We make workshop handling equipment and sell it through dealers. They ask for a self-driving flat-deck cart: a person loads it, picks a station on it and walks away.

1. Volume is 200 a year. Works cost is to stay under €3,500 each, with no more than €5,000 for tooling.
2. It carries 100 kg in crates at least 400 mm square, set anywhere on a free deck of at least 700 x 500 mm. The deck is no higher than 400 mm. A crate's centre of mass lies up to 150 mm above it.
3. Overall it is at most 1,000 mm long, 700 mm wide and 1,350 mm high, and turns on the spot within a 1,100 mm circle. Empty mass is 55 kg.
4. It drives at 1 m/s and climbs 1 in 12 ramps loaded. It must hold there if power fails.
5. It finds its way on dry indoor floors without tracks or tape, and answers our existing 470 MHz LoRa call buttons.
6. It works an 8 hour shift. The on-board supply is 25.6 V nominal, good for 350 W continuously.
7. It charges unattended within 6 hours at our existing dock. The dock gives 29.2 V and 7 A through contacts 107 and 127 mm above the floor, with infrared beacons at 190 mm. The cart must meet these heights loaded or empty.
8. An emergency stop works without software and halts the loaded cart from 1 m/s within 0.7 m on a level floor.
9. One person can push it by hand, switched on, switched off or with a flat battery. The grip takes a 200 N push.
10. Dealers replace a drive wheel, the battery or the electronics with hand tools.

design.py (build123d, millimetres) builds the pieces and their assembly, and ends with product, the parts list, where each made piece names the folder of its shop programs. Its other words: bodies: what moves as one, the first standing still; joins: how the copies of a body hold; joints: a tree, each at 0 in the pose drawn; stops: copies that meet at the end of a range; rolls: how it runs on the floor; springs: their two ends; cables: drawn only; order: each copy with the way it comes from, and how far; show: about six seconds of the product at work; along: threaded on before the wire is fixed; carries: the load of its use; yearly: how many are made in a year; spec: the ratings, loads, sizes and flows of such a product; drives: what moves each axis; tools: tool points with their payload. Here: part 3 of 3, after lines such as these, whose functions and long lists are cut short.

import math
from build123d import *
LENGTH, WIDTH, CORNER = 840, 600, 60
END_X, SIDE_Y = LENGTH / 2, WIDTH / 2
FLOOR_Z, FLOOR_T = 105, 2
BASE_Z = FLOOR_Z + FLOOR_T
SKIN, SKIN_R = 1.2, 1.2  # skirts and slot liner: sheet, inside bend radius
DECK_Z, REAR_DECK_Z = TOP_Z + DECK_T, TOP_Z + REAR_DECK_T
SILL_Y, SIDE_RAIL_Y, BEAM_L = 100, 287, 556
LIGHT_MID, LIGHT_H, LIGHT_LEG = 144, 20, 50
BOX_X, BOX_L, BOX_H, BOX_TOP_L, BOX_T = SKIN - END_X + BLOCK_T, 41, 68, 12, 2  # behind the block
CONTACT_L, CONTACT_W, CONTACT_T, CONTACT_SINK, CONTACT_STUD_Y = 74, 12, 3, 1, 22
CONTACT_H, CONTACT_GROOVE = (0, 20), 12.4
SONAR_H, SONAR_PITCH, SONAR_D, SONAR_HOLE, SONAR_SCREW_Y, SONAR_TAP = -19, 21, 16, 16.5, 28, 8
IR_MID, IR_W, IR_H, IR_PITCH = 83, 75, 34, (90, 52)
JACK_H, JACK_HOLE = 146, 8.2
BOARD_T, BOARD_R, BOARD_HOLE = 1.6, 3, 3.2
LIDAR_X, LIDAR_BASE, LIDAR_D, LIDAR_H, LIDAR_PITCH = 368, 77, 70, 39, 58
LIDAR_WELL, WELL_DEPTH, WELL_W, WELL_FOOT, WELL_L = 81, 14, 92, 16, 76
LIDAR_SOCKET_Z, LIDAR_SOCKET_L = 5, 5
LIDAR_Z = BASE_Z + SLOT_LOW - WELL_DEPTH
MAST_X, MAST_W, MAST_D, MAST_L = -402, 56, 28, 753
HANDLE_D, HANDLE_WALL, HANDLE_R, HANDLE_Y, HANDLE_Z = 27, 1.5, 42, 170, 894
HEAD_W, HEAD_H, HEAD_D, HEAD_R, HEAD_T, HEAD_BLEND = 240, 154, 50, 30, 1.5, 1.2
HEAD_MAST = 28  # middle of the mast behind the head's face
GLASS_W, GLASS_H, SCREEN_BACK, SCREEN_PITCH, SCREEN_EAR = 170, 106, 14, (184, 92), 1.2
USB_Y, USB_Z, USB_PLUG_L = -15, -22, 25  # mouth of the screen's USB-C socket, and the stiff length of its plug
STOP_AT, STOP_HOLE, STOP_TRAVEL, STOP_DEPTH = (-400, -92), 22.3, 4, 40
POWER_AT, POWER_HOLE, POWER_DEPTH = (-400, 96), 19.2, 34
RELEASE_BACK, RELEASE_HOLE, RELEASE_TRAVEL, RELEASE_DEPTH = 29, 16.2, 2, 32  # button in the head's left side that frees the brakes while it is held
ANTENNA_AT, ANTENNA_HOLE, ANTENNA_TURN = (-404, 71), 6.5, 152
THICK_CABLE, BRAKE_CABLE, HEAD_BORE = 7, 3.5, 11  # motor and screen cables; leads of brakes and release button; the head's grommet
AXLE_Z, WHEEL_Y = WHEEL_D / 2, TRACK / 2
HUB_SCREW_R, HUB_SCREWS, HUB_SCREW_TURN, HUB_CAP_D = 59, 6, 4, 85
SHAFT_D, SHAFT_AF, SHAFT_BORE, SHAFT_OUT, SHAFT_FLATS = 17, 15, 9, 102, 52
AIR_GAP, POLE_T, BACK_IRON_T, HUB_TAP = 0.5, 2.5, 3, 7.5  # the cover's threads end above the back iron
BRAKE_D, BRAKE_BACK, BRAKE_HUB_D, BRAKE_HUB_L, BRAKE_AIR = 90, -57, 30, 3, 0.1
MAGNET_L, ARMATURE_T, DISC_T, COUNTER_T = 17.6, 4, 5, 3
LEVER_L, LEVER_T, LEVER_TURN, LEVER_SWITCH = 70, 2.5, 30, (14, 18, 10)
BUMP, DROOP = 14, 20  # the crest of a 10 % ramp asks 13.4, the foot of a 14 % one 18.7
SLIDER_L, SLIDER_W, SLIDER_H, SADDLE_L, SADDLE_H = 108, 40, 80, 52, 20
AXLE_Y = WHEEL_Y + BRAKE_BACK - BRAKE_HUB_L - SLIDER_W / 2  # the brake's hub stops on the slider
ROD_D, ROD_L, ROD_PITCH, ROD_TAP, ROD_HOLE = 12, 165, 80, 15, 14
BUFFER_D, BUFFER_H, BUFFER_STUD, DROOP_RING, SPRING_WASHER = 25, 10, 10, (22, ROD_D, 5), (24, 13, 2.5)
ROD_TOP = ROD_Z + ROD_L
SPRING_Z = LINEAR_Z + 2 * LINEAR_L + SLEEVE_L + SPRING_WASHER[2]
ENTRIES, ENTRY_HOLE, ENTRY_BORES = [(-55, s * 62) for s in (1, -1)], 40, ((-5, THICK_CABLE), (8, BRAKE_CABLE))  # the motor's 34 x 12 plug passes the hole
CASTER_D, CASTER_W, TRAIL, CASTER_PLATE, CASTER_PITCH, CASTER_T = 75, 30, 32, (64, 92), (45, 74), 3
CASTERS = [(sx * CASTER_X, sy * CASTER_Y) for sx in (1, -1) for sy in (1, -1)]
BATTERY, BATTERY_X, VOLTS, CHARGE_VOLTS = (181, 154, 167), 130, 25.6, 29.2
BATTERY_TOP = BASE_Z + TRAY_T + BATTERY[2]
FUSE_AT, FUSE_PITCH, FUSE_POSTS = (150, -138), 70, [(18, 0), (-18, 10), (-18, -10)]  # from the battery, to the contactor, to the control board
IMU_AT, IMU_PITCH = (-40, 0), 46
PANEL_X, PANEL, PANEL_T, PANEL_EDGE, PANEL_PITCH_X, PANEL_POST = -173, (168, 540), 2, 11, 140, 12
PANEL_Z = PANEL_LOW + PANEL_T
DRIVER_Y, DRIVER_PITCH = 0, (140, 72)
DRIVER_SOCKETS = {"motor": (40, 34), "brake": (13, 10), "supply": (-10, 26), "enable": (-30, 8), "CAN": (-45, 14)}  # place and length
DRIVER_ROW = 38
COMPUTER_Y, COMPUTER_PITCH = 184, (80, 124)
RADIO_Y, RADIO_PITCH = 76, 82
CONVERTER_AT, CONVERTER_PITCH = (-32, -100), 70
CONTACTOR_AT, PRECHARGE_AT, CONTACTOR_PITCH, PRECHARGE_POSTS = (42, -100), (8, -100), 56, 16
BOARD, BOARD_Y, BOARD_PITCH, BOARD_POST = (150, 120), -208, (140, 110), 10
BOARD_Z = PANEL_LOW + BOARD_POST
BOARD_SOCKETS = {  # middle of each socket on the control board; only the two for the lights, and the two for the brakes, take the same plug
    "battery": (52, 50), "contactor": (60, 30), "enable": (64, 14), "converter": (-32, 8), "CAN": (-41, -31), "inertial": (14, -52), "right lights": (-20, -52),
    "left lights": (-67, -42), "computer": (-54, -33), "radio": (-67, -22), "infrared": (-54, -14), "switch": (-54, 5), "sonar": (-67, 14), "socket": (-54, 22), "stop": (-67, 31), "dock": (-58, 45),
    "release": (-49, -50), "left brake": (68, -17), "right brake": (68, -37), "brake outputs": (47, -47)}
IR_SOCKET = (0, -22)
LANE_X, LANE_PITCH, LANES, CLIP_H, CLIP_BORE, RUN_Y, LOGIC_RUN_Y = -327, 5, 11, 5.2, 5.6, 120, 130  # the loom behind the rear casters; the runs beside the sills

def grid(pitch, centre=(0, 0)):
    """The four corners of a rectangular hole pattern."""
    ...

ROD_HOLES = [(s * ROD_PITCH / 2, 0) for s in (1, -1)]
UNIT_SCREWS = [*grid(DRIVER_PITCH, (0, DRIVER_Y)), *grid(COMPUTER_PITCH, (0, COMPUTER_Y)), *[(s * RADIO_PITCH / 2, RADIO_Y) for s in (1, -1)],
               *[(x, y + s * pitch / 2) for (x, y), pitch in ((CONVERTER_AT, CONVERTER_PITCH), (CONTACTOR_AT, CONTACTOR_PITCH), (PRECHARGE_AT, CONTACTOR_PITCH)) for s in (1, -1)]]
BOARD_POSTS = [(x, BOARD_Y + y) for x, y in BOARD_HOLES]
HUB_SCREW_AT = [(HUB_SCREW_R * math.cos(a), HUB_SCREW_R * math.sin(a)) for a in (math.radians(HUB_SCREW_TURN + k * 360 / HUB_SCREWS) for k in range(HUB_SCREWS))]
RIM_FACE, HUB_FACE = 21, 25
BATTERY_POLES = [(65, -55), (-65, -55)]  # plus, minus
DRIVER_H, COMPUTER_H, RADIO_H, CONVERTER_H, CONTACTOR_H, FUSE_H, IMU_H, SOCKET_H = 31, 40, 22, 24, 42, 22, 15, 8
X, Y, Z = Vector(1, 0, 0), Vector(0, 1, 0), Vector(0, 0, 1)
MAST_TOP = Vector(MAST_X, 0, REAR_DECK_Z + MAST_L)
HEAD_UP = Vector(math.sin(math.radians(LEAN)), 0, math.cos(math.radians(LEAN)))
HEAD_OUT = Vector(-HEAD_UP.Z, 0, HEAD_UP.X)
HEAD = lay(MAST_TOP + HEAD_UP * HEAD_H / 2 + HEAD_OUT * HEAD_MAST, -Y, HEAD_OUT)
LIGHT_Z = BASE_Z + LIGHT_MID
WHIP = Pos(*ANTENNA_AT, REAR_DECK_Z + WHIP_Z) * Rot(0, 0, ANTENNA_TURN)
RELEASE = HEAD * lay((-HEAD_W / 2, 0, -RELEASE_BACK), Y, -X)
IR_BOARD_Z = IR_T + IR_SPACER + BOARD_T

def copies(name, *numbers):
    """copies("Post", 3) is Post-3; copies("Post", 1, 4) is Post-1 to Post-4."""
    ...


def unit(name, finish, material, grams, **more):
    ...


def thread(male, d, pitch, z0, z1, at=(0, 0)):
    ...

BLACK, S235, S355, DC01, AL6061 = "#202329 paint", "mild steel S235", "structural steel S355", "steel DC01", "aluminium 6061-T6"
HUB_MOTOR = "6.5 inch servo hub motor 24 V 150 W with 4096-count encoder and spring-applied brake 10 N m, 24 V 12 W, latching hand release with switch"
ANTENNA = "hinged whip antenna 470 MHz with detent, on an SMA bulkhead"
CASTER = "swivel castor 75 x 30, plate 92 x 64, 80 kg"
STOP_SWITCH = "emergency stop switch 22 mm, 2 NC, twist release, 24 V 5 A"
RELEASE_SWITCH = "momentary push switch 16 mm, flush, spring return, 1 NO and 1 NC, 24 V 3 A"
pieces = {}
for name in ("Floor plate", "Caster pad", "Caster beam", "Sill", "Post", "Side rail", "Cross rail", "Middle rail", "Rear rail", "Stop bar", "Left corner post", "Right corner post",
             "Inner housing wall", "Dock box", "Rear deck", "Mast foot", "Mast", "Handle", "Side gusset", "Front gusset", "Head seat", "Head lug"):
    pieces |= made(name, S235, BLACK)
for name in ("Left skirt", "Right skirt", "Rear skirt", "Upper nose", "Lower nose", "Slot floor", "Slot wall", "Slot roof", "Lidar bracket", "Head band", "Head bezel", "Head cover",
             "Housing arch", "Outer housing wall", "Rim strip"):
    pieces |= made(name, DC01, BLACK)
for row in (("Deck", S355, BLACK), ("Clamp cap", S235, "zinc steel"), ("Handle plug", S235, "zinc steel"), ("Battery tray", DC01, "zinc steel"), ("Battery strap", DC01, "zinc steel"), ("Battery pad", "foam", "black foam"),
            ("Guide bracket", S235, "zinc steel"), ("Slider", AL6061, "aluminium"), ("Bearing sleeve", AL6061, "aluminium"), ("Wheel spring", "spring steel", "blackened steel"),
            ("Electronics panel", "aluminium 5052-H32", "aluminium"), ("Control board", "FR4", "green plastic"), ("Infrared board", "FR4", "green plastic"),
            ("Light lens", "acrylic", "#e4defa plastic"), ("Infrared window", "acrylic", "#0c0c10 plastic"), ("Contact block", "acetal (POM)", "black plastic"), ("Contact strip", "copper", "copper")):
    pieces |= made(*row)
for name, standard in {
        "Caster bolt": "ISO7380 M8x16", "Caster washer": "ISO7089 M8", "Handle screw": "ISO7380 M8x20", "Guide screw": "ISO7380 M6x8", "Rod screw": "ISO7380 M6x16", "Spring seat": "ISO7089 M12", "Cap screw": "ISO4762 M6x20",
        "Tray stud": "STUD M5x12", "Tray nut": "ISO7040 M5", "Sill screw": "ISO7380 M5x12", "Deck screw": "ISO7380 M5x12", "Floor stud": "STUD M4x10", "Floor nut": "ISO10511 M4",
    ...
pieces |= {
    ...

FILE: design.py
    "Mast grommet": unit("slit snap-in cable grommet 16 x 13, for 3 mm sheet", "black plastic", "PA6", 1, flexible=True),
    "Frame plug": unit("ribbed plug for tube 20 x 20 x 1.5", "black plastic", "PE", 1.5),
    "Floor clip": unit("self-adhesive cable clip 5.5", "black plastic", "PA6", 1),
    "Skirt clip": unit("self-adhesive cable clip 5.5", "black plastic", "PA6", 1),
    "Loom clip": unit("self-adhesive flat cable clip 55", "black plastic", "PA6", 3),
    "Panel post": unit("hexagon standoff M5 x 12, male and female", "zinc steel", "steel", 8, threads=[thread(True, 5, 0.8, 0, -8), thread(False, 5, 0.8, PANEL_POST, 4)]),
    "Linear bearing": unit("linear ball bushing LM12UU, 12 x 21 x 30, sealed", "steel", "steel", 32),
    "Guide rod": unit("hardened, chromed linear shaft 12 g6 x 165, both ends tapped M6", "chrome", "hardened shaft steel", 140, threads=[thread(False, 6, 1, 0, ROD_TAP), thread(False, 6, 1, ROD_L, ROD_L - ROD_TAP)]),
    "Droop ring": unit("rubber washer 12 x 22 x 5, 70 Shore A", "black rubber", "rubber", 2),
    "Handle washer": unit("thick washer DIN 6340 for M8", "blackened steel", "steel", 11),
    "Buffer": unit("rubber buffer 25 x 10, 70 Shore A, on a steel plate with stud M6 x 10", "black rubber", "rubber", 13, threads=[thread(True, 6, 1, 0, -BUFFER_STUD)]),
    "Caster plate": unit(CASTER, "zinc steel", "steel", 210),
    "Caster fork": unit(CASTER, "zinc steel", "steel", 230),
    "Caster hub": unit(CASTER, "#202022 plastic", "PP", 70),
    "Caster tread": unit(CASTER, "#242424 rubber", "TPU", 90),
    "Hub shaft": unit(HUB_MOTOR, "steel", "steel", 195),
    "Hub stator": unit(HUB_MOTOR, "steel", "steel", 640),
    "Hub winding": unit(HUB_MOTOR, "copper", "copper", 330),
    "Hub encoder": unit(HUB_MOTOR, "green plastic", "FR4", 10),
    "Hub inner ring": unit(HUB_MOTOR, "steel", "steel", 14),
    "Hub outer ring": unit(HUB_MOTOR, "steel", "steel", 25),
    "Hub rotor": unit(HUB_MOTOR, "aluminium", "aluminium", 640, threads=[thread(False, 4, 0.7, RIM_FACE, RIM_FACE - HUB_TAP, p) for p in HUB_SCREW_AT]),
    "Hub magnets": unit(HUB_MOTOR, "chrome", "steel", 365),
    "Hub cover": unit(HUB_MOTOR, "aluminium", "aluminium", 200),
    "Hub screw": {"bought": "ISO7380 M4x8", "finish": "blackened steel"},
    "Tyre": unit(HUB_MOTOR, "black rubber", "rubber", 460),
    "Brake housing": unit(HUB_MOTOR, "zinc steel", "steel", 700),
    "Brake coil": unit(HUB_MOTOR, "copper", "copper", 150),
    "Brake armature": unit(HUB_MOTOR, "steel", "steel", 165),
    "Brake disc": unit(HUB_MOTOR, "#5a4a3a plastic", "bakelite", 35),
    "Brake lever": unit(HUB_MOTOR, "zinc steel", "steel", 40),
    "Brake switch": unit(HUB_MOTOR, "black plastic", "PA6", 4),
    "Battery": unit("LiFePO4 battery pack 25.6 V 30 Ah, 40 A, with BMS protection and thermistor", "#27508f plastic", "ABS", 6400),
    "Fuse holder": unit("covered fuse box, 32 V, with a 40 A MIDI fuse and a 10 A blade fuse", "black plastic", "PA6", 75),
    "Precharge fuse": unit("covered blade fuse holder with 2 A 32 V fuse", "black plastic", "PA6", 20),
    "Contactor": unit("DC contactor 50 A, coil 24 V 4 W, with a holding contact and a mirror contact", "black plastic", "PA6", 140),
    "Motor driver": unit("two-channel hub servo driver 24 V, 15 A rated and 30 A peak a channel, CAN, enable input, two high-side brake outputs", "#303030 paint", "aluminium", 430),
    "Converter": unit("DC-DC converter 24 V to 12 V 5 A, with low-battery cut-out", "aluminium", "aluminium", 120),
    "Computer": unit("fanless navigation computer 12 V 15 W", "#4a4e55 paint", "aluminium", 520),
    "Radio": unit("LoRa radio modem 470 MHz, 5 V 0.5 W", "#2d5fa0 paint", "aluminium", 70),
    "Inertial sensor": unit("six-axis inertial sensor 5 V 0.2 W", "#b8702a paint", "aluminium", 35),
    "Lidar": unit("2D lidar 30 m 10 Hz, 5 V 2 W", "black plastic", "PC", 190, threads=[thread(False, 3, 0.5, 0, 7, p) for p in grid((LIDAR_PITCH, LIDAR_PITCH))]),
    "Sonar": unit("ultrasonic ranging module 40 kHz, 5 V 0.1 W", "aluminium", "aluminium", 10),
    "Light strip": unit("addressable RGB LED strip in a clear PVC sleeve, 5 V 2 W, 3.3 V data", "white plastic", "PVC", 8),
    "Touchscreen": unit("7 inch touch display 1024 x 600 with audio amplifier, 5 V 5 W", "#07080a plastic", "glass", 290),
    "Speaker": unit("enclosed speaker 4 ohm 3 W", "black plastic", "ABS", 55),
    "Stop switch": unit(STOP_SWITCH, "chrome", "zinc", 35, threads=[thread(True, 22, 1, 0, -16)]),
    "Stop button": unit(STOP_SWITCH, "#c8141e plastic", "PC", 8),
    "Stop nut": unit("panel nut M22 x 1", "chrome", "brass", 6, threads=[thread(False, 22, 1, 0, 4)]),
    "Power switch": unit("latching push switch 19 mm, 24 V 5 A", "stainless steel", "stainless steel", 22, threads=[thread(True, 19, 1, 0, -16)]),
    "Power nut": unit("panel nut M19 x 1", "chrome", "brass", 4, threads=[thread(False, 19, 1, 0, 3)]),
    "Release switch": unit(RELEASE_SWITCH, BLACK, "aluminium", 12, threads=[thread(True, 16, 1, 0, -16)]),
    "Release button": unit(RELEASE_SWITCH, BLACK, "aluminium", 2),
    "Release nut": unit("panel nut M16 x 1", "chrome", "brass", 3, threads=[thread(False, 16, 1, 0, 3)]),
    "Antenna": unit(ANTENNA, "black plastic", "ABS", 7, threads=[thread(True, 6, 0.75, 0, -12)]),
    "Antenna whip": unit(ANTENNA, "black plastic", "ABS", 5),
}

SIDES = (("left", 1, 1), ("right", 2, -1))
CASTER_NAMES = ("front left", "front right", "rear left", "rear right")


def pair(name, n):
    """The two copies on side n, where left ones come first."""
    return copies(name, 2 * n - 1, 2 * n)


def hub_fixed(n):
    return [f"Hub {part}-{n}" for part in ("shaft", "stator", "winding", "encoder")] + pair("Hub inner ring", n) + [f"Brake {part}-{n}" for part in ("housing", "coil", "armature", "switch")]


def hub_turning(n):
    return [f"Hub {part}-{n}" for part in ("rotor", "magnets", "cover")] + [f"Tyre-{n}", f"Brake disc-{n}"] + pair("Hub outer ring", n)


def hub_screws(n):
    return copies("Hub screw", HUB_SCREWS * (n - 1) + 1, HUB_SCREWS * n)


def quartet(name, n):
    return copies(name, 4 * n - 3, 4 * n)


bodies, joints, stops, springs, drives = {"frame": []}, [], [], [], []

for side, n, s in SIDES:
    bodies[f"{side} slider"] = [f"Slider-{n}", *pair("Linear bearing", n), *pair("Linear bearing", n + 2), *pair("Bearing sleeve", n), *pair("Spring seat", n), f"Buffer-{n}",
                                f"Clamp cap-{n}", *quartet("Cap screw", n), *hub_fixed(n)]
    bodies[f"{side} wheel"] = hub_turning(n) + hub_screws(n)
    bodies[f"{side} brake lever"] = [f"Brake lever-{n}"]
    joints += [{"name": f"{side} suspension", "type": "slide", "on": "frame", "moves": f"{side} slider", "at": [0, s * AXLE_Y, AXLE_Z], "axis": [0, 0, 1], "range": [-DROOP, BUMP]},
               {"name": f"{side} wheel", "type": "hinge", "on": f"{side} slider", "moves": f"{side} wheel", "at": [0, s * WHEEL_Y, AXLE_Z], "axis": [0, 1, 0]},
               {"name": f"{side} brake release", "type": "hinge", "on": f"{side} slider", "moves": f"{side} brake lever", "at": [0, s * (WHEEL_Y + BRAKE_BACK - LEVER_T / 2), AXLE_Z], "axis": [0, 1, 0],
                "range": [0, LEVER_TURN], "holds_by": [f"Brake lever-{n}", f"Brake housing-{n}"]}]
    stops += [{"joint": f"{side} suspension", "at": BUMP, "between": [f"Buffer-{n}", f"Stop bar-{n}"]},
              {"joint": f"{side} suspension", "at": -DROOP, "between": [f"Slider-{n}", pair("Droop ring", n)[0]]}]
    springs += [{"copy": copy, "from": ["frame", [x, s * AXLE_Y, ROD_TOP]], "to": [f"{side} slider", [x, s * AXLE_Y, SPRING_Z]]} for copy, (x, _) in zip(pair("Wheel spring", n), ROD_HOLES)]
    drives += [{"joint": f"{side} wheel", "by": [f"Hub stator-{n}", f"Hub magnets-{n}"], "rated": 6, "peak": 18, "speed": 810, "brake": True}]
for n, (name, (x, y)) in enumerate(zip(CASTER_NAMES, CASTERS), 1):
    bodies[f"{name} fork"] = [f"Caster fork-{n}"]
    bodies[f"{name} caster"] = [f"Caster hub-{n}", f"Caster tread-{n}"]
    joints += [{"name": f"{name} swivel", "type": "hinge", "on": "frame", "moves": f"{name} fork", "at": [x, y, FLOOR_Z - 12], "axis": [0, 0, 1]},
               {"name": f"{name} caster", "type": "hinge", "on": f"{name} fork", "moves": f"{name} caster", "at": [x - TRAIL, y, CASTER_D / 2], "axis": [0, 1, 0]}]
bodies |= {"stop button": ["Stop button-1"], "release button": ["Release button-1"], "whip": ["Antenna whip-1"]}
joints += [{"name": "stop", "type": "slide", "on": "frame", "moves": "stop button", "at": [*STOP_AT, REAR_DECK_Z], "axis": [0, 0, 1], "range": [-STOP_TRAVEL, 0], "holds_by": ["Stop button-1", "Stop switch-1"]},
           {"name": "release", "type": "slide", "on": "frame", "moves": "release button", "at": list(RELEASE.position), "axis": [0, 1, 0], "range": [-RELEASE_TRAVEL, 0], "holds_by": "hand"},
           {"name": "antenna", "type": "hinge", "on": "frame", "moves": "whip", "at": list(WHIP.position), "axis": list(-WHIP.y_axis.direction), "range": [0, 90], "holds_by": ["Antenna whip-1", "Antenna-1"]}]


def join(how, to, *others):
    return [[other, to, how] for group in others for other in ([group] if isinstance(group, str) else group)]


joins = [
    # frame: MIG fillets and stitches
    *join("weld", "Floor plate-1", copies("Caster beam", 1, 2), copies("Sill", 1, 2), copies("Caster pad", 1, 8), "Left corner post-1", "Right corner post-1", "Dock box-1"),
    *join("weld", "Caster beam-1", copies("Sill", 1, 2)), *join("weld", "Caster beam-2", copies("Sill", 1, 2), copies("Post", 5, 6)),
    *join("weld", "Sill-1", "Post-1", "Post-3"), *join("weld", "Sill-2", "Post-2", "Post-4"),
    *join("weld", "Cross rail-2", copies("Post", 1, 2)), *join("weld", "Middle rail-1", copies("Post", 3, 4)), *join("weld", "Cross rail-1", copies("Post", 5, 6)),
    *join("weld", "Side rail-1", copies("Cross rail", 1, 3), "Middle rail-1", "Rear rail-1", "Left corner post-1"),
    *join("weld", "Side rail-2", copies("Cross rail", 1, 3), "Middle rail-1", "Rear rail-1", "Right corner post-1"),
    # wheel housings: TIG stitches, the seams between them sealed by the powder coat
    *[row for _, n, _ in SIDES for row in (
        *join("weld", f"Housing arch-{n}", f"Inner housing wall-{n}", f"Outer housing wall-{n}", f"Stop bar-{n + 2}"),
        *join("weld", "Floor plate-1", f"Housing arch-{n}", f"Inner housing wall-{n}", f"Outer housing wall-{n}"),
        *join("weld", f"Stop bar-{n}", f"Post-{n + 2}", f"Inner housing wall-{n}"), *join("weld", f"Stop bar-{n + 2}", f"Post-{n + 2}"))],
    # nose: TIG stitches, on the hidden side
    *join("weld", "Slot floor-1", "Lidar bracket-1", "Slot wall-1", "Lower nose-1"), *join("weld", "Slot roof-1", "Slot wall-1", "Upper nose-1"),
    # handle and mast: TIG
    *join("weld", "Rear deck-1", "Mast-1", copies("Handle", 1, 2), copies("Side gusset", 1, 2), copies("Front gusset", 1, 2)),
    *join("weld", "Mast-1", copies("Handle", 1, 2), copies("Side gusset", 1, 2), copies("Front gusset", 1, 2), "Head band-1"), *join("weld", "Head band-1", "Head bezel-1", "Head seat-1", copies("Head lug", 1, 2)),
    *join("weld", "Mast foot-1", "Rear deck-1", copies("Handle", 1, 2)), *join("weld", "Head seat-1", "Head bezel-1"),
    # rim: short TIG stitches along its outer edges
    *join("weld", "Deck-1", copies("Rim strip", 1, 3)),
    # capacitor discharge studs, their small flanges left off
    *join("weld", "Head bezel-1", copies("Screen stud", 1, 4)),
    # rivet nuts bulge behind the tube's wall; their heads and bulges are left off
    *join("crimp", "Side rail-1", "Rivet nut-1", "Rivet nut-3"), *join("crimp", "Side rail-2", "Rivet nut-2", "Rivet nut-4"), *join("crimp", "Cross rail-2", copies("Rivet nut", 5, 6)),
    *join("crimp", "Rear rail-1", copies("Rivet nut", 7, 10)), *join("crimp", "Sill-1", "Rivet nut-11", "Rivet nut-13", "Rivet nut-15"), *join("crimp", "Sill-2", "Rivet nut-12", "Rivet nut-14", "Rivet nut-16"),
    *join("crimp", "Post-1", "Rivet nut-17"), *join("crimp", "Post-2", "Rivet nut-18"),
    # clinch nuts and studs hold by sheet that flows into their undercut, and go in before the powder coat; drawn line to line
    *join("press", "Left skirt-1", copies("Skirt nut", 1, 4)), *join("press", "Right skirt-1", copies("Skirt nut", 5, 8)), *join("press", "Lower nose-1", copies("Skirt nut", 9, 12)),
    *join("press", "Rear skirt-1", copies("Skirt nut", 13, 18), copies("Block stud", 1, 2)), *join("press", "Head cover-1", copies("Speaker stud", 1, 4)),
    *join("press", "Floor plate-1", copies("Tray stud", 1, 2), copies("Floor stud", 1, 4)),
    *join("press", "Electronics panel-1", copies("Panel nut", 1, len(UNIT_SCREWS)), copies("Board standoff", 1, len(BOARD_POSTS))),
    *join("press", "Contact strip-1", copies("Contact stud", 1, 2)), *join("press", "Contact strip-2", copies("Contact stud", 3, 4)),
    *join("press", "Caster beam-2", copies("Frame plug", 1, 2)), *[[f"Frame plug-{n + 2}", f"Stop bar-{n}", "press"] for n in range(1, 5)],
    *join("snap", "Floor plate-1", copies("Floor grommet", 1, 2)), *join("snap", "Mast foot-1", "Mast grommet-1"), *join("snap", "Head band-1", "Head grommet-1"),
    # retaining compound
    *[row for _, n, _ in SIDES for row in join("glue", f"Slider-{n}", pair("Linear bearing", n), pair("Linear bearing", n + 2))],
    # bonded with adhesive tape, whose thickness is left off
    *join("glue", "Upper nose-1", copies("Light lens", 1, 2)), *join("glue", "Rear skirt-1", copies("Light lens", 3, 4)),
    *[[f"Light strip-{n}", f"Light lens-{n}", "glue"] for n in range(1, 5)],
    *join("glue", "Battery strap-1", "Battery pad-1"), *join("glue", "Floor plate-1", copies("Floor clip", 1, 6), copies("Loom clip", 1, 2)),
    *join("glue", "Left skirt-1", copies("Skirt clip", 1, 2)), *join("glue", "Right skirt-1", copies("Skirt clip", 3, 4)),
]


def put(what, way=None, travel=40):
    step = {"put": [what] if isinstance(what, str) else what}
    return step | {"from": list(way), "travel": travel} if way else step


def group(name, *steps):
    return {"group": name, "steps": list(steps)}


def housing_steps(side, n, s):
    return [group(f"{side} housing", put(f"Housing arch-{n}"), put(f"Inner housing wall-{n}", -s * Y), put(f"Outer housing wall-{n}", s * Y), put(f"Stop bar-{n}", -s * Y, 60)),
            put(f"@{side} housing", s * Y, 200), put(f"Stop bar-{n + 2}", Z)]


def guide_steps(side, n, s):
    """Built on the bench, with the slider down on its rings, where the springs press with 18 N; the rods' screws are drawn tight once the slider has set the rods in line.
    The unit goes up through the tyre's room, inward over the stop bar, and up against the arch."""
    return [group(f"{side} slider", put(f"Slider-{n}"), put(pair("Linear bearing", n), Z, 90), put(pair("Bearing sleeve", n), Z, 60), put(pair("Linear bearing", n + 2), Z), put(f"Buffer-{n}", Z, 70),
                  put(pair("Guide rod", n), Z, 120), put(pair("Droop ring", n), -Z), put(pair("Spring seat", n), Z, 70), put(pair("Wheel spring", n), Z, 70)),
            group(f"{side} guide", put(f"Guide bracket-{n}"), put(f"@{side} slider", s * Y, 60), put(pair("Rod screw", n), Z), put(pair("Rod screw", n + 2), -Z)),
            {"put": [f"@{side} guide"], "path": [[0, 0, -5], [0, s * 60, 0], [0, 0, -230]]}, put(quartet("Guide screw", n), -s * Y, 20)]


def motor_steps(side, n, s):
    """The motor is bought whole, with its brake and its cover screws in place"""
    return [group(f"{side} hub motor", put([*hub_fixed(n), *hub_turning(n), f"Brake lever-{n}"]), put(hub_screws(n), s * Y)),
            put(f"@{side} hub motor", -Z, 120), put(f"Clamp cap-{n}", -Z, 80), put(quartet("Cap screw", n), -Z)]


def light_steps(n, way):
    return [put(f"Light lens-{n}", way), put(f"Light strip-{n}", way)]


# Frame, nose, handle and deck are powder coated after their last weld, with their bores, studs and clinch nuts masked, and before anything else goes on.
# The screws of the handle's plugs are drawn tight after those of the rear deck.
order = [
    put("Floor plate-1"), put(copies("Tray stud", 1, 2) + copies("Floor stud", 1, 4), -Z, 20),
    put(copies("Caster beam", 1, 2), Z), put(copies("Sill", 1, 2), Z), put(copies("Caster pad", 1, 8), Z), put("Dock box-1", -Z, 50), put(copies("Post", 1, 6) + ["Left corner post-1", "Right corner post-1"], Z),
    *[step for side in SIDES for step in housing_steps(*side)],
    put([*copies("Cross rail", 1, 2), "Middle rail-1"], Z), put("Side rail-1", Y), put("Side rail-2", -Y), put(["Cross rail-3", "Rear rail-1"], Z),
    put(copies("Rivet nut", 1, 16), Z, 20), put(copies("Rivet nut", 17, 18), X, 20),
    *[step for _, n, s in SIDES for step in (put([f"Frame plug-{n}", f"Frame plug-{n + 4}"], s * Y, 130), {"put": [f"Frame plug-{n + 2}"], "path": [[0, s * 15, 0], [0, 0, -150]]})],
    *[step for side in SIDES for step in guide_steps(*side)],
    *[put([f"Caster {part}-{n}" for part in ("plate", "fork", "hub", "tread")], -Z) for n in range(1, 5)], put(copies("Caster washer", 1, 16), -Z, 110), put(copies("Caster bolt", 1, 16), -Z, 110),
    *[step for side in SIDES for step in motor_steps(*side)], put(copies("Floor grommet", 1, 2), -Z, 20),
    put(["Fuse holder-1", "Inertial sensor-1", "Battery tray-1"], Z, 230), put(copies("Floor nut", 1, 4) + copies("Tray nut", 1, 2), Z, 230),
    put(copies("Floor clip", 1, 4), Z, 230), {"put": copies("Floor clip", 5, 6), "path": [[0, 0, 15], [0, LOGIC_RUN_Y - RUN_Y, 0], [0, 0, 215]]},
    put(copies("Loom clip", 1, 2), Z, 30), put(copies("Panel post", 1, 4), Z),
    put(copies("Handle plug", 1, 2), Z), put(copies("Handle washer", 1, 2), -Z), put(copies("Handle screw", 1, 2), -Z),
    group("electronics", put("Electronics panel-1"), put(copies("Panel nut", 1, len(UNIT_SCREWS)) + copies("Board standoff", 1, len(BOARD_POSTS)), -Z),
          put(["Motor driver-1", "Computer-1", "Radio-1", "Converter-1", "Contactor-1", "Precharge fuse-1", "Control board-1"], Z), put(copies("Unit screw", 1, len(UNIT_SCREWS)) + copies("Board screw", 1, 8), Z, 60)),
    put("@electronics", Z, 220), put(copies("Panel screw", 1, 4), Z, 220),
    group("nose strip", put("Lower nose-1"), put(copies("Skirt nut", 9, 12), Z, 10)),
    group("nose", put("Slot floor-1"), put("Lidar bracket-1", -Z), put("Slot wall-1", Z), put("@nose strip", X, 80), put("Slot roof-1", Z), put("Upper nose-1", X, 80),
          *light_steps(1, -X - Y), *light_steps(2, Y - X),
          {"put": ["Lidar-1"], "path": [[0, 0, WELL_DEPTH + 1], [100, 0, 0]]}, put(copies("Lidar screw", 1, 4), -Z)),
    put("@nose", X, 380), put(copies("Skirt screw", 9, 12), -Z), put(copies("Wall screw", 1, 2), X, 180),
    *[group(f"contact {n}", put(f"Contact strip-{n}"), put(pair("Contact stud", n), -X)) for n in (1, 2)],
    group("charging block", put("Contact block-1"), put(["@contact 1"], -X), put(["@contact 2"], -X), put(copies("Contact nut", 1, 4), X), put(copies("Contact nut", 5, 8), X),
          put("Sonar-1", X), put(copies("Rear screw", 7, 8), X)),
    group("rear", put("Rear skirt-1"), put(copies("Skirt nut", 13, 16) + copies("Skirt nut", 19, 20), Z, 10), put(copies("Skirt nut", 17, 18), -Z, 10), put(copies("Block stud", 1, 2), -X),
          *light_steps(3, X - Y), *light_steps(4, X + Y), put("@charging block", X), put(copies("Block nut", 1, 2), X), put("Infrared window-1", X), put(copies("Rear screw", 1, 6), -X),
          put(copies("Spacer", 1, 4), X), put("Infrared board-1", X), put(copies("Board screw", 9, 12), X), put("Charging socket-1", -X), put("Socket nut-1", X)),
    put("@rear", -X, 140), put(copies("Skirt screw", 13, 16) + copies("Skirt screw", 19, 20), -Z),
    *[step for side, n, s in SIDES for step in (
        group(f"{side} side", put(f"{side.capitalize()} skirt-1"), put(quartet("Skirt nut", n), Z, 10), put(pair("Skirt clip", n), -s * Y)),
        put(f"@{side} side", s * Y), put(quartet("Skirt screw", n), -Z))],
    group("speaker cover", put("Head cover-1"), put(copies("Speaker stud", 1, 4), -HEAD_OUT), put("Speaker-1", HEAD_OUT), put(copies("Stud nut", 1, 4), HEAD_OUT)),
    group("bezel", put("Head bezel-1"), put(copies("Screen stud", 1, 4), -HEAD_OUT)),
    group("head", put("Head band-1"), put("Head seat-1", HEAD_UP), put(copies("Head lug", 1, 2), -HEAD_OUT), put("@bezel", HEAD_OUT)),
    group("handle", put("Rear deck-1"), put("Mast foot-1", -Z), put("Mast-1", Z), put(copies("Side gusset", 1, 2) + copies("Front gusset", 1, 2), Z), put(copies("Handle", 1, 2), Z, 240),
          put("@head", HEAD_UP), put("Mast grommet-1", -Z), put("Head grommet-1", HEAD_UP, 20), put(["Stop switch-1", "Stop button-1"], Z, 50), put(["Power switch-1", "Antenna-1", "Antenna whip-1"], Z, 50),
          put(["Stop nut-1", "Power nut-1", "Antenna nut-1"], -Z, 50), put("Touchscreen-1", -HEAD_OUT, 60), put(copies("Stud nut", 5, 8), -HEAD_OUT, 60),
          put(["Release switch-1", "Release button-1"], Y), {"put": ["Release nut-1"], "path": [[0, -RELEASE_DEPTH, 0], list(-HEAD_OUT * 60)]},
          put("@speaker cover", -HEAD_OUT), put(copies("Head screw", 1, 4), -HEAD_OUT)),
    put("@handle", Z, 230), put(copies("Deck screw", 7, 10) + copies("Skirt screw", 17, 18), Z),
    put("Battery-1", Z, 230), group("strap", put("Battery strap-1"), put("Battery pad-1", -Z, 170)), put("@strap", Z, 210), put(copies("Sill screw", 1, 2), Z, 210),
    group("loading deck", put("Deck-1"), put(copies("Rim strip", 1, 3), Z)), put("@loading deck", Z), put(copies("Deck screw", 1, 6), Z),
]


def run(d, *corners):
    """Points along a lead that is laid from corner to corner, bent at three and a half diameters."""
    points = [Vector(p) for p in corners]
    ways = [(b - a).normalized() for a, b in zip(points, points[1:])]
    marks = [(points[0], ways[0])]
    for p, a, b in zip(points[1:], ways, ways[1:]):
        reach = 3.5 * d * math.tan(math.radians(a.get_angle(b)) / 2)
        marks += [(p - a * reach, a), (p + b * reach, b)]
    return [["frame", list(p), list(way)] for p, way in [*marks, (points[-1], ways[-1])]]


def lead(d, colour, *corners):
    return {"d": d, "finish": f"{colour} rubber", "through": run(d, *corners)}


def arch(a, z, b):
    """Up from a to the height z, across, and down to b."""
    return a, (a[0], a[1], z), (b[0], b[1], z), b


def on_panel(origin, x, y, high):
    return PANEL_X + origin[0] + x, origin[1] + y, PANEL_Z + high + SOCKET_H


def on_board(name, dx=0, dy=0):
    x, y = BOARD_SOCKETS[name]
    return PANEL_X + x + dx, BOARD_Y + y + dy, BOARD_Z + BOARD_T


def driver(name, dx=0, s=-1):
    return on_panel((0, DRIVER_Y), DRIVER_SOCKETS[name][0] + dx, s * DRIVER_ROW, DRIVER_H)


def precharge_fuse(s):
    return on_panel(PRECHARGE_AT, 0, s * PRECHARGE_POSTS, FUSE_H)


def contactor(x, y):
    return on_panel(CONTACTOR_AT, x, y, CONTACTOR_H)


def in_head(x, y, z):
    return (HEAD * Pos(x, y, z)).position


def loom(d, colour, lane, start, y, *rest):
    """From the control board over the caster beam into a lane of the loom, along it to y, and on through rest; a bare number is a height to rise to."""
    x = LANE_X - lane * LANE_PITCH
    return lead(d, colour, *arch(start, 184, (x, start[1], CLIP_Z)), (x, y, CLIP_Z), *[p if isinstance(p, (tuple, Vector)) else (x, y, p) for p in rest])


def slider_lead(side, d, fast, *corners):
    """A lead whose first points are fast to a slider, and which hangs in a free bow under the floor."""
    cable = lead(d, "black", *corners)
    for mark in cable["through"][:fast]:
        mark[0] = f"{side} slider"
    return cable


def wheel_leads(side, n, s):
    (x, y), brake_y = ENTRIES[n - 1], s * (WHEEL_Y + BRAKE_BACK + MAGNET_L / 2)
    motor_entry, brake_entry = [(x + dx, y, z) for (dx, _), z in zip(ENTRY_BORES, (70, 82))]
    return [slider_lead(side, THICK_CABLE, 3, (0, s * (WHEEL_Y - 8), AXLE_Z), (0, s * (WHEEL_Y - SHAFT_OUT - 12), AXLE_Z), (0, y, motor_entry[2]), *arch(motor_entry, 214, driver("motor", s=s))),
            slider_lead(side, BRAKE_CABLE, 3, (-BRAKE_D / 2, brake_y, AXLE_Z), (-SLIDER_L / 2 - 14, brake_y, AXLE_Z), (-SLIDER_L / 2 - 14, s * SILL_Y, brake_entry[2]),
                        *arch(brake_entry, 256 + 3 * s, on_board(f"{side} brake"))),
            lead(3, "orange", *arch(driver("brake", s=s), 268 + 3 * s, on_board("brake outputs", -4 * s)))]


def up_the_mast(y):
    """Corners of a lead from under the mast to the head's grommet, y beside their middle."""
    return (MAST_X, y, 280), (MAST_X, y, REAR_DECK_Z + 40), MAST_TOP - HEAD_UP * 14 + Y * y


SCREEN_LEAD_Y, RELEASE_LEAD_Y = -BRAKE_CABLE / 2, THICK_CABLE / 2
CLIP_Z = BASE_Z + CLIP_H
POLES = [(BATTERY_X + x, y, BATTERY_TOP + 6) for x, y in BATTERY_POLES]
FUSE_IN, FUSE_OUT, FUSE_LOGIC = [(FUSE_AT[0] + x, FUSE_AT[1] + y, BASE_Z + FUSE_H + SOCKET_H) for x, y in FUSE_POSTS]
PORT_X, PORT_Z = PANEL_X - 63, PANEL_Z + 20
STRIP_X, STRIP_Y = END_X - CORNER - LIGHT_LEG + 4, SIDE_Y - SKIN - CLIP_H
STUD_X, SONAR_X, LIDAR_LEAD_Z = BOX_X + 4, BOX_X + BOARD_T + 7, LIDAR_Z + LIDAR_SOCKET_Z

# Supply rails, and what hangs on them:
#   drive, 25.6 V, 12 A running and about 16 A at the torque limit of 8 N m a wheel: battery, 40 A fuse, contactor, motor driver, in 6 mm2; each hub motor's phases (1.5 mm2), Hall sensors and encoder share one cable to its channel
#   precharge, 0.8 A: the control board fills the driver's capacitors through 33 ohm and a 2 A fuse, and closes the contactor only when it reads 85 % of the battery's voltage there
#   logic, 25.6 V, 3 A: 10 A fuse beside the 40 A one and driver's minus, in 1.5 mm2; 5 A fuse on the control board, power switch
#   brakes, 25.6 V, 1 A: logic rail, stop button, enable lead, the driver's two brake outputs, a diode each on the control board, one four-core lead to each brake and its lever's switch
#   release, 25.6 V, 1 A: 2 A fuse ahead of the power switch, the open contact of the button on the head, a diode to each brake. While it is held the robot can be pushed, stopped or switched off;
#     the converter cuts out at a tenth of the charge, which leaves hours for this, and with the battery dead the hand charger feeds it
#   12 V, 2.5 A: converter, fed by the control board; computer, which feeds lidar and touchscreen by USB; the touchscreen's amplifier feeds the speaker
#   5 V, 2 A, and 3.3 V, 0.1 A: control board; lights, radio, sonar, infrared board, inertial sensor
#   charging, 29.2 V, 7 A (5 hours): contact strips through a relay that the dock itself feeds, and an ideal diode, or the hand charger's socket (3 A) through a diode; both through a shunt and a 10 A fuse
#   stop button: one closed contact carries the contactor's coil current, the other the driver's enable and the brakes' current; the contactor holds itself, so releasing the button starts nothing
#   run circuit: the coil current also passes the release button's closed contact and the switches of both brake levers, so the robot can't drive with a brake freed or unplugged
#   without current the brakes give 235 N at the floor, as the tyres do at a friction of 0.6: loaded, they stop it from 1.2 m/s in 0.6 m and hold it on 14 %
# Leads end in keyed plugs (the screen's in USB-C, which passes the mast's holes), or in ring terminals on studs; plugs and terminals are left off
cables = [
    lead(4.5, "red", *arch(POLES[0], 302, FUSE_IN)),
    lead(4.5, "red", *arch(FUSE_OUT, 160, (66, -RUN_Y, CLIP_Z)), *arch((-62, -RUN_Y, CLIP_Z), 212, contactor(10, 8))),
    lead(4.5, "red", *arch(contactor(-10, 11), 212, driver("supply", 9))),
    lead(4.5, "black", *arch(POLES[1], 302, (26, POLES[1][1], 240)), (*driver("supply", -9)[:2], 240), driver("supply", -9)),
    *[cable for side in SIDES for cable in wheel_leads(*side)],
    lead(3, "red", *arch(FUSE_LOGIC, 152, (84, -LOGIC_RUN_Y, CLIP_Z)), *arch((-72, -LOGIC_RUN_Y, CLIP_Z), 192, on_board("battery", 2.5))),
    lead(3, "black", *arch(driver("supply", -1), 232, on_board("battery", -2.5))),
    lead(4.5, "grey", *arch(on_board("contactor", 2), 222, contactor(-8, -13))),
    lead(2.5, "orange", *arch(on_board("contactor", -3), 200, precharge_fuse(1))),
    lead(4.5, "red", *arch(precharge_fuse(-1), 210, contactor(-10, 5))),
    lead(3.5, "yellow", *arch(on_board("enable"), 246, driver("enable"))),
    lead(4, "grey", *arch(on_board("CAN"), 208, driver("CAN"))),
    lead(4, "black", *arch(on_board("converter"), 192, on_panel(CONVERTER_AT, 0, -18, CONVERTER_H))),
    lead(4, "black", *arch(on_panel(CONVERTER_AT, 0, 18, CONVERTER_H), 192, (-288, -82, BASE_Z + 2.2)), (-288, 118, BASE_Z + 2.2), (-288, 118, PORT_Z), (-288, COMPUTER_Y - 36, PORT_Z), (PORT_X, COMPUTER_Y - 36, PORT_Z)),
    lead(3, "grey", *arch(on_board("inertial"), 174, (-82, on_board("inertial")[1], 174))[:3], (-82, 0, 174), (*IMU_AT, 174), (*IMU_AT, BASE_Z + IMU_H + SOCKET_H)),
    lead(4, "white", *arch(on_board("right lights"), LIGHT_Z - 3, (on_board("right lights")[0], -STRIP_Y, 0))[:3], (-STRIP_X, -STRIP_Y, LIGHT_Z - 3)),
    loom(4, "white", 1, on_board("left lights"), 240, LIGHT_Z - 3, (-286, 240, LIGHT_Z - 3), (-286, STRIP_Y, LIGHT_Z - 3), (-STRIP_X, STRIP_Y, LIGHT_Z - 3)),
    *[lead(4, "white", (-STRIP_X, s * STRIP_Y, LIGHT_Z + 3), (STRIP_X, s * STRIP_Y, LIGHT_Z + 3)) for s in (1, -1)],
    loom(4, "grey", 2, on_board("computer"), COMPUTER_Y - 8, PORT_Z, (PORT_X, COMPUTER_Y - 8, PORT_Z)),
    loom(3, "grey", 3, on_board("radio"), 38, 198, (PANEL_X - 10, 52, 198), (PANEL_X + 15, RADIO_Y, 198), on_panel((0, RADIO_Y), 15, 0, RADIO_H)),
    loom(4, "red", 4, on_board("switch"), POWER_AT[1], 245, (*POWER_AT, 245), (*POWER_AT, REAR_DECK_Z - POWER_DEPTH)),
    loom(4, "black", 5, on_board("socket"), 0, BASE_Z + JACK_H, (13 - END_X, 0, BASE_Z + JACK_H)),
    loom(4, "grey", 6, on_board("infrared"), 0, BASE_Z + IR_MID + IR_SOCKET[1], (SKIN - END_X + IR_BOARD_Z, 0, BASE_Z + IR_MID + IR_SOCKET[1])),
    loom(4, "yellow", 7, on_board("stop"), STOP_AT[1], 245, (*STOP_AT, 245), (*STOP_AT, REAR_DECK_Z - STOP_DEPTH)),
    loom(3, "grey", 8, on_board("sonar"), -62, 150, (-378, 0, 150), (-378, 0, BASE_Z + SONAR_H), (SONAR_X, 0, BASE_Z + SONAR_H)),
    loom(3, "red", 9, on_board("dock", dy=-2), -80, 150, (-391, -CONTACT_STUD_Y, 150), (-391, -CONTACT_STUD_Y, BASE_Z + CONTACT_H[1]), (STUD_X, -CONTACT_STUD_Y, BASE_Z + CONTACT_H[1])),
    loom(3, "black", 10, on_board("dock", dy=2), -66, 140, (-388, CONTACT_STUD_Y, 140), (-388, CONTACT_STUD_Y, BASE_Z), (STUD_X, CONTACT_STUD_Y, BASE_Z)),
    lead(3, "black", *arch(on_panel((0, RADIO_Y), -22, 0, RADIO_H), 216, (*ANTENNA_AT, REAR_DECK_Z - 12))),
    lead(4, "blue", (PANEL_X + 63, COMPUTER_Y - 30, PORT_Z), (-92, COMPUTER_Y - 30, PORT_Z), (-68, RUN_Y, PORT_Z), (-68, RUN_Y, CLIP_Z), (200, RUN_Y, CLIP_Z), (235, RUN_Y, LIDAR_LEAD_Z), (300, RUN_Y, LIDAR_LEAD_Z),
         (300, 0, LIDAR_LEAD_Z), (LIDAR_X - LIDAR_BASE / 2 + LIDAR_SOCKET_L, 0, LIDAR_LEAD_Z)),
    lead(THICK_CABLE, "black", (PORT_X, COMPUTER_Y + 20, PORT_Z), (-300, COMPUTER_Y + 20, PORT_Z), (-300, COMPUTER_Y + 20, 280), (-300, SCREEN_LEAD_Y, 280), *up_the_mast(SCREEN_LEAD_Y),
         in_head(-SCREEN_LEAD_Y, -64, -HEAD_MAST), in_head(0, USB_Y - USB_PLUG_L - 5, USB_Z), in_head(0, USB_Y, USB_Z)),
    loom(BRAKE_CABLE, "orange", 0, on_board("release"), 20, 280, *up_the_mast(RELEASE_LEAD_Y),
         in_head(-RELEASE_LEAD_Y, -52, -HEAD_MAST), in_head(-70, -52, -RELEASE_BACK), in_head(-70, 0, -RELEASE_BACK), in_head(RELEASE_DEPTH - HEAD_W / 2, 0, -RELEASE_BACK)),
    lead(2.5, "red", in_head(72, 0, -SCREEN_BACK - 10), in_head(72, 0, -38), in_head(44, 0, -38)),
]

SWIVELS = [f"{name} swivel" for name in CASTER_NAMES]

product = {
    "name": "Flatbed delivery robot",
    "yearly": 200,
    "pieces": pieces, "bodies": bodies, "joins": joins, "joints": joints, "stops": stops, "springs": springs, "drives": drives, "cables": cables, "order": order,
    "rolls": {"along": [1, 0, 0], "wheels": [["left wheel", "Tyre-1"], ["right wheel", "Tyre-2"], *[[f"{name} caster", f"Caster tread-{n}"] for n, name in enumerate(CASTER_NAMES, 1)]]},
    "tools": [{"on": "Deck-1", "at": [0, 0, DECK_Z], "payload_kg": 100}],
    "carries": [{"on": ["Deck-1"], "newtons": 1000}],
    "show": [{"move": {"antenna": 90}, "seconds": 0.6, "light": True}, {"move": {"roll": 700}, "seconds": 2},
             {"move": dict.fromkeys(SWIVELS, 180), "seconds": 1}, {"move": {"roll": 0}, "seconds": 2}, {"move": {"stop": -STOP_TRAVEL}, "seconds": 0.4}],
    "spec": {"size": [None, WIDTH, None], "grams": 55000, "volts": VOLTS, "watts": 350,
             "loads": [{"on": "Handle-1", "newtons": 200, "way": [1, 0, 0], "at": [MAST_X, 100, HANDLE_Z]}]},
}
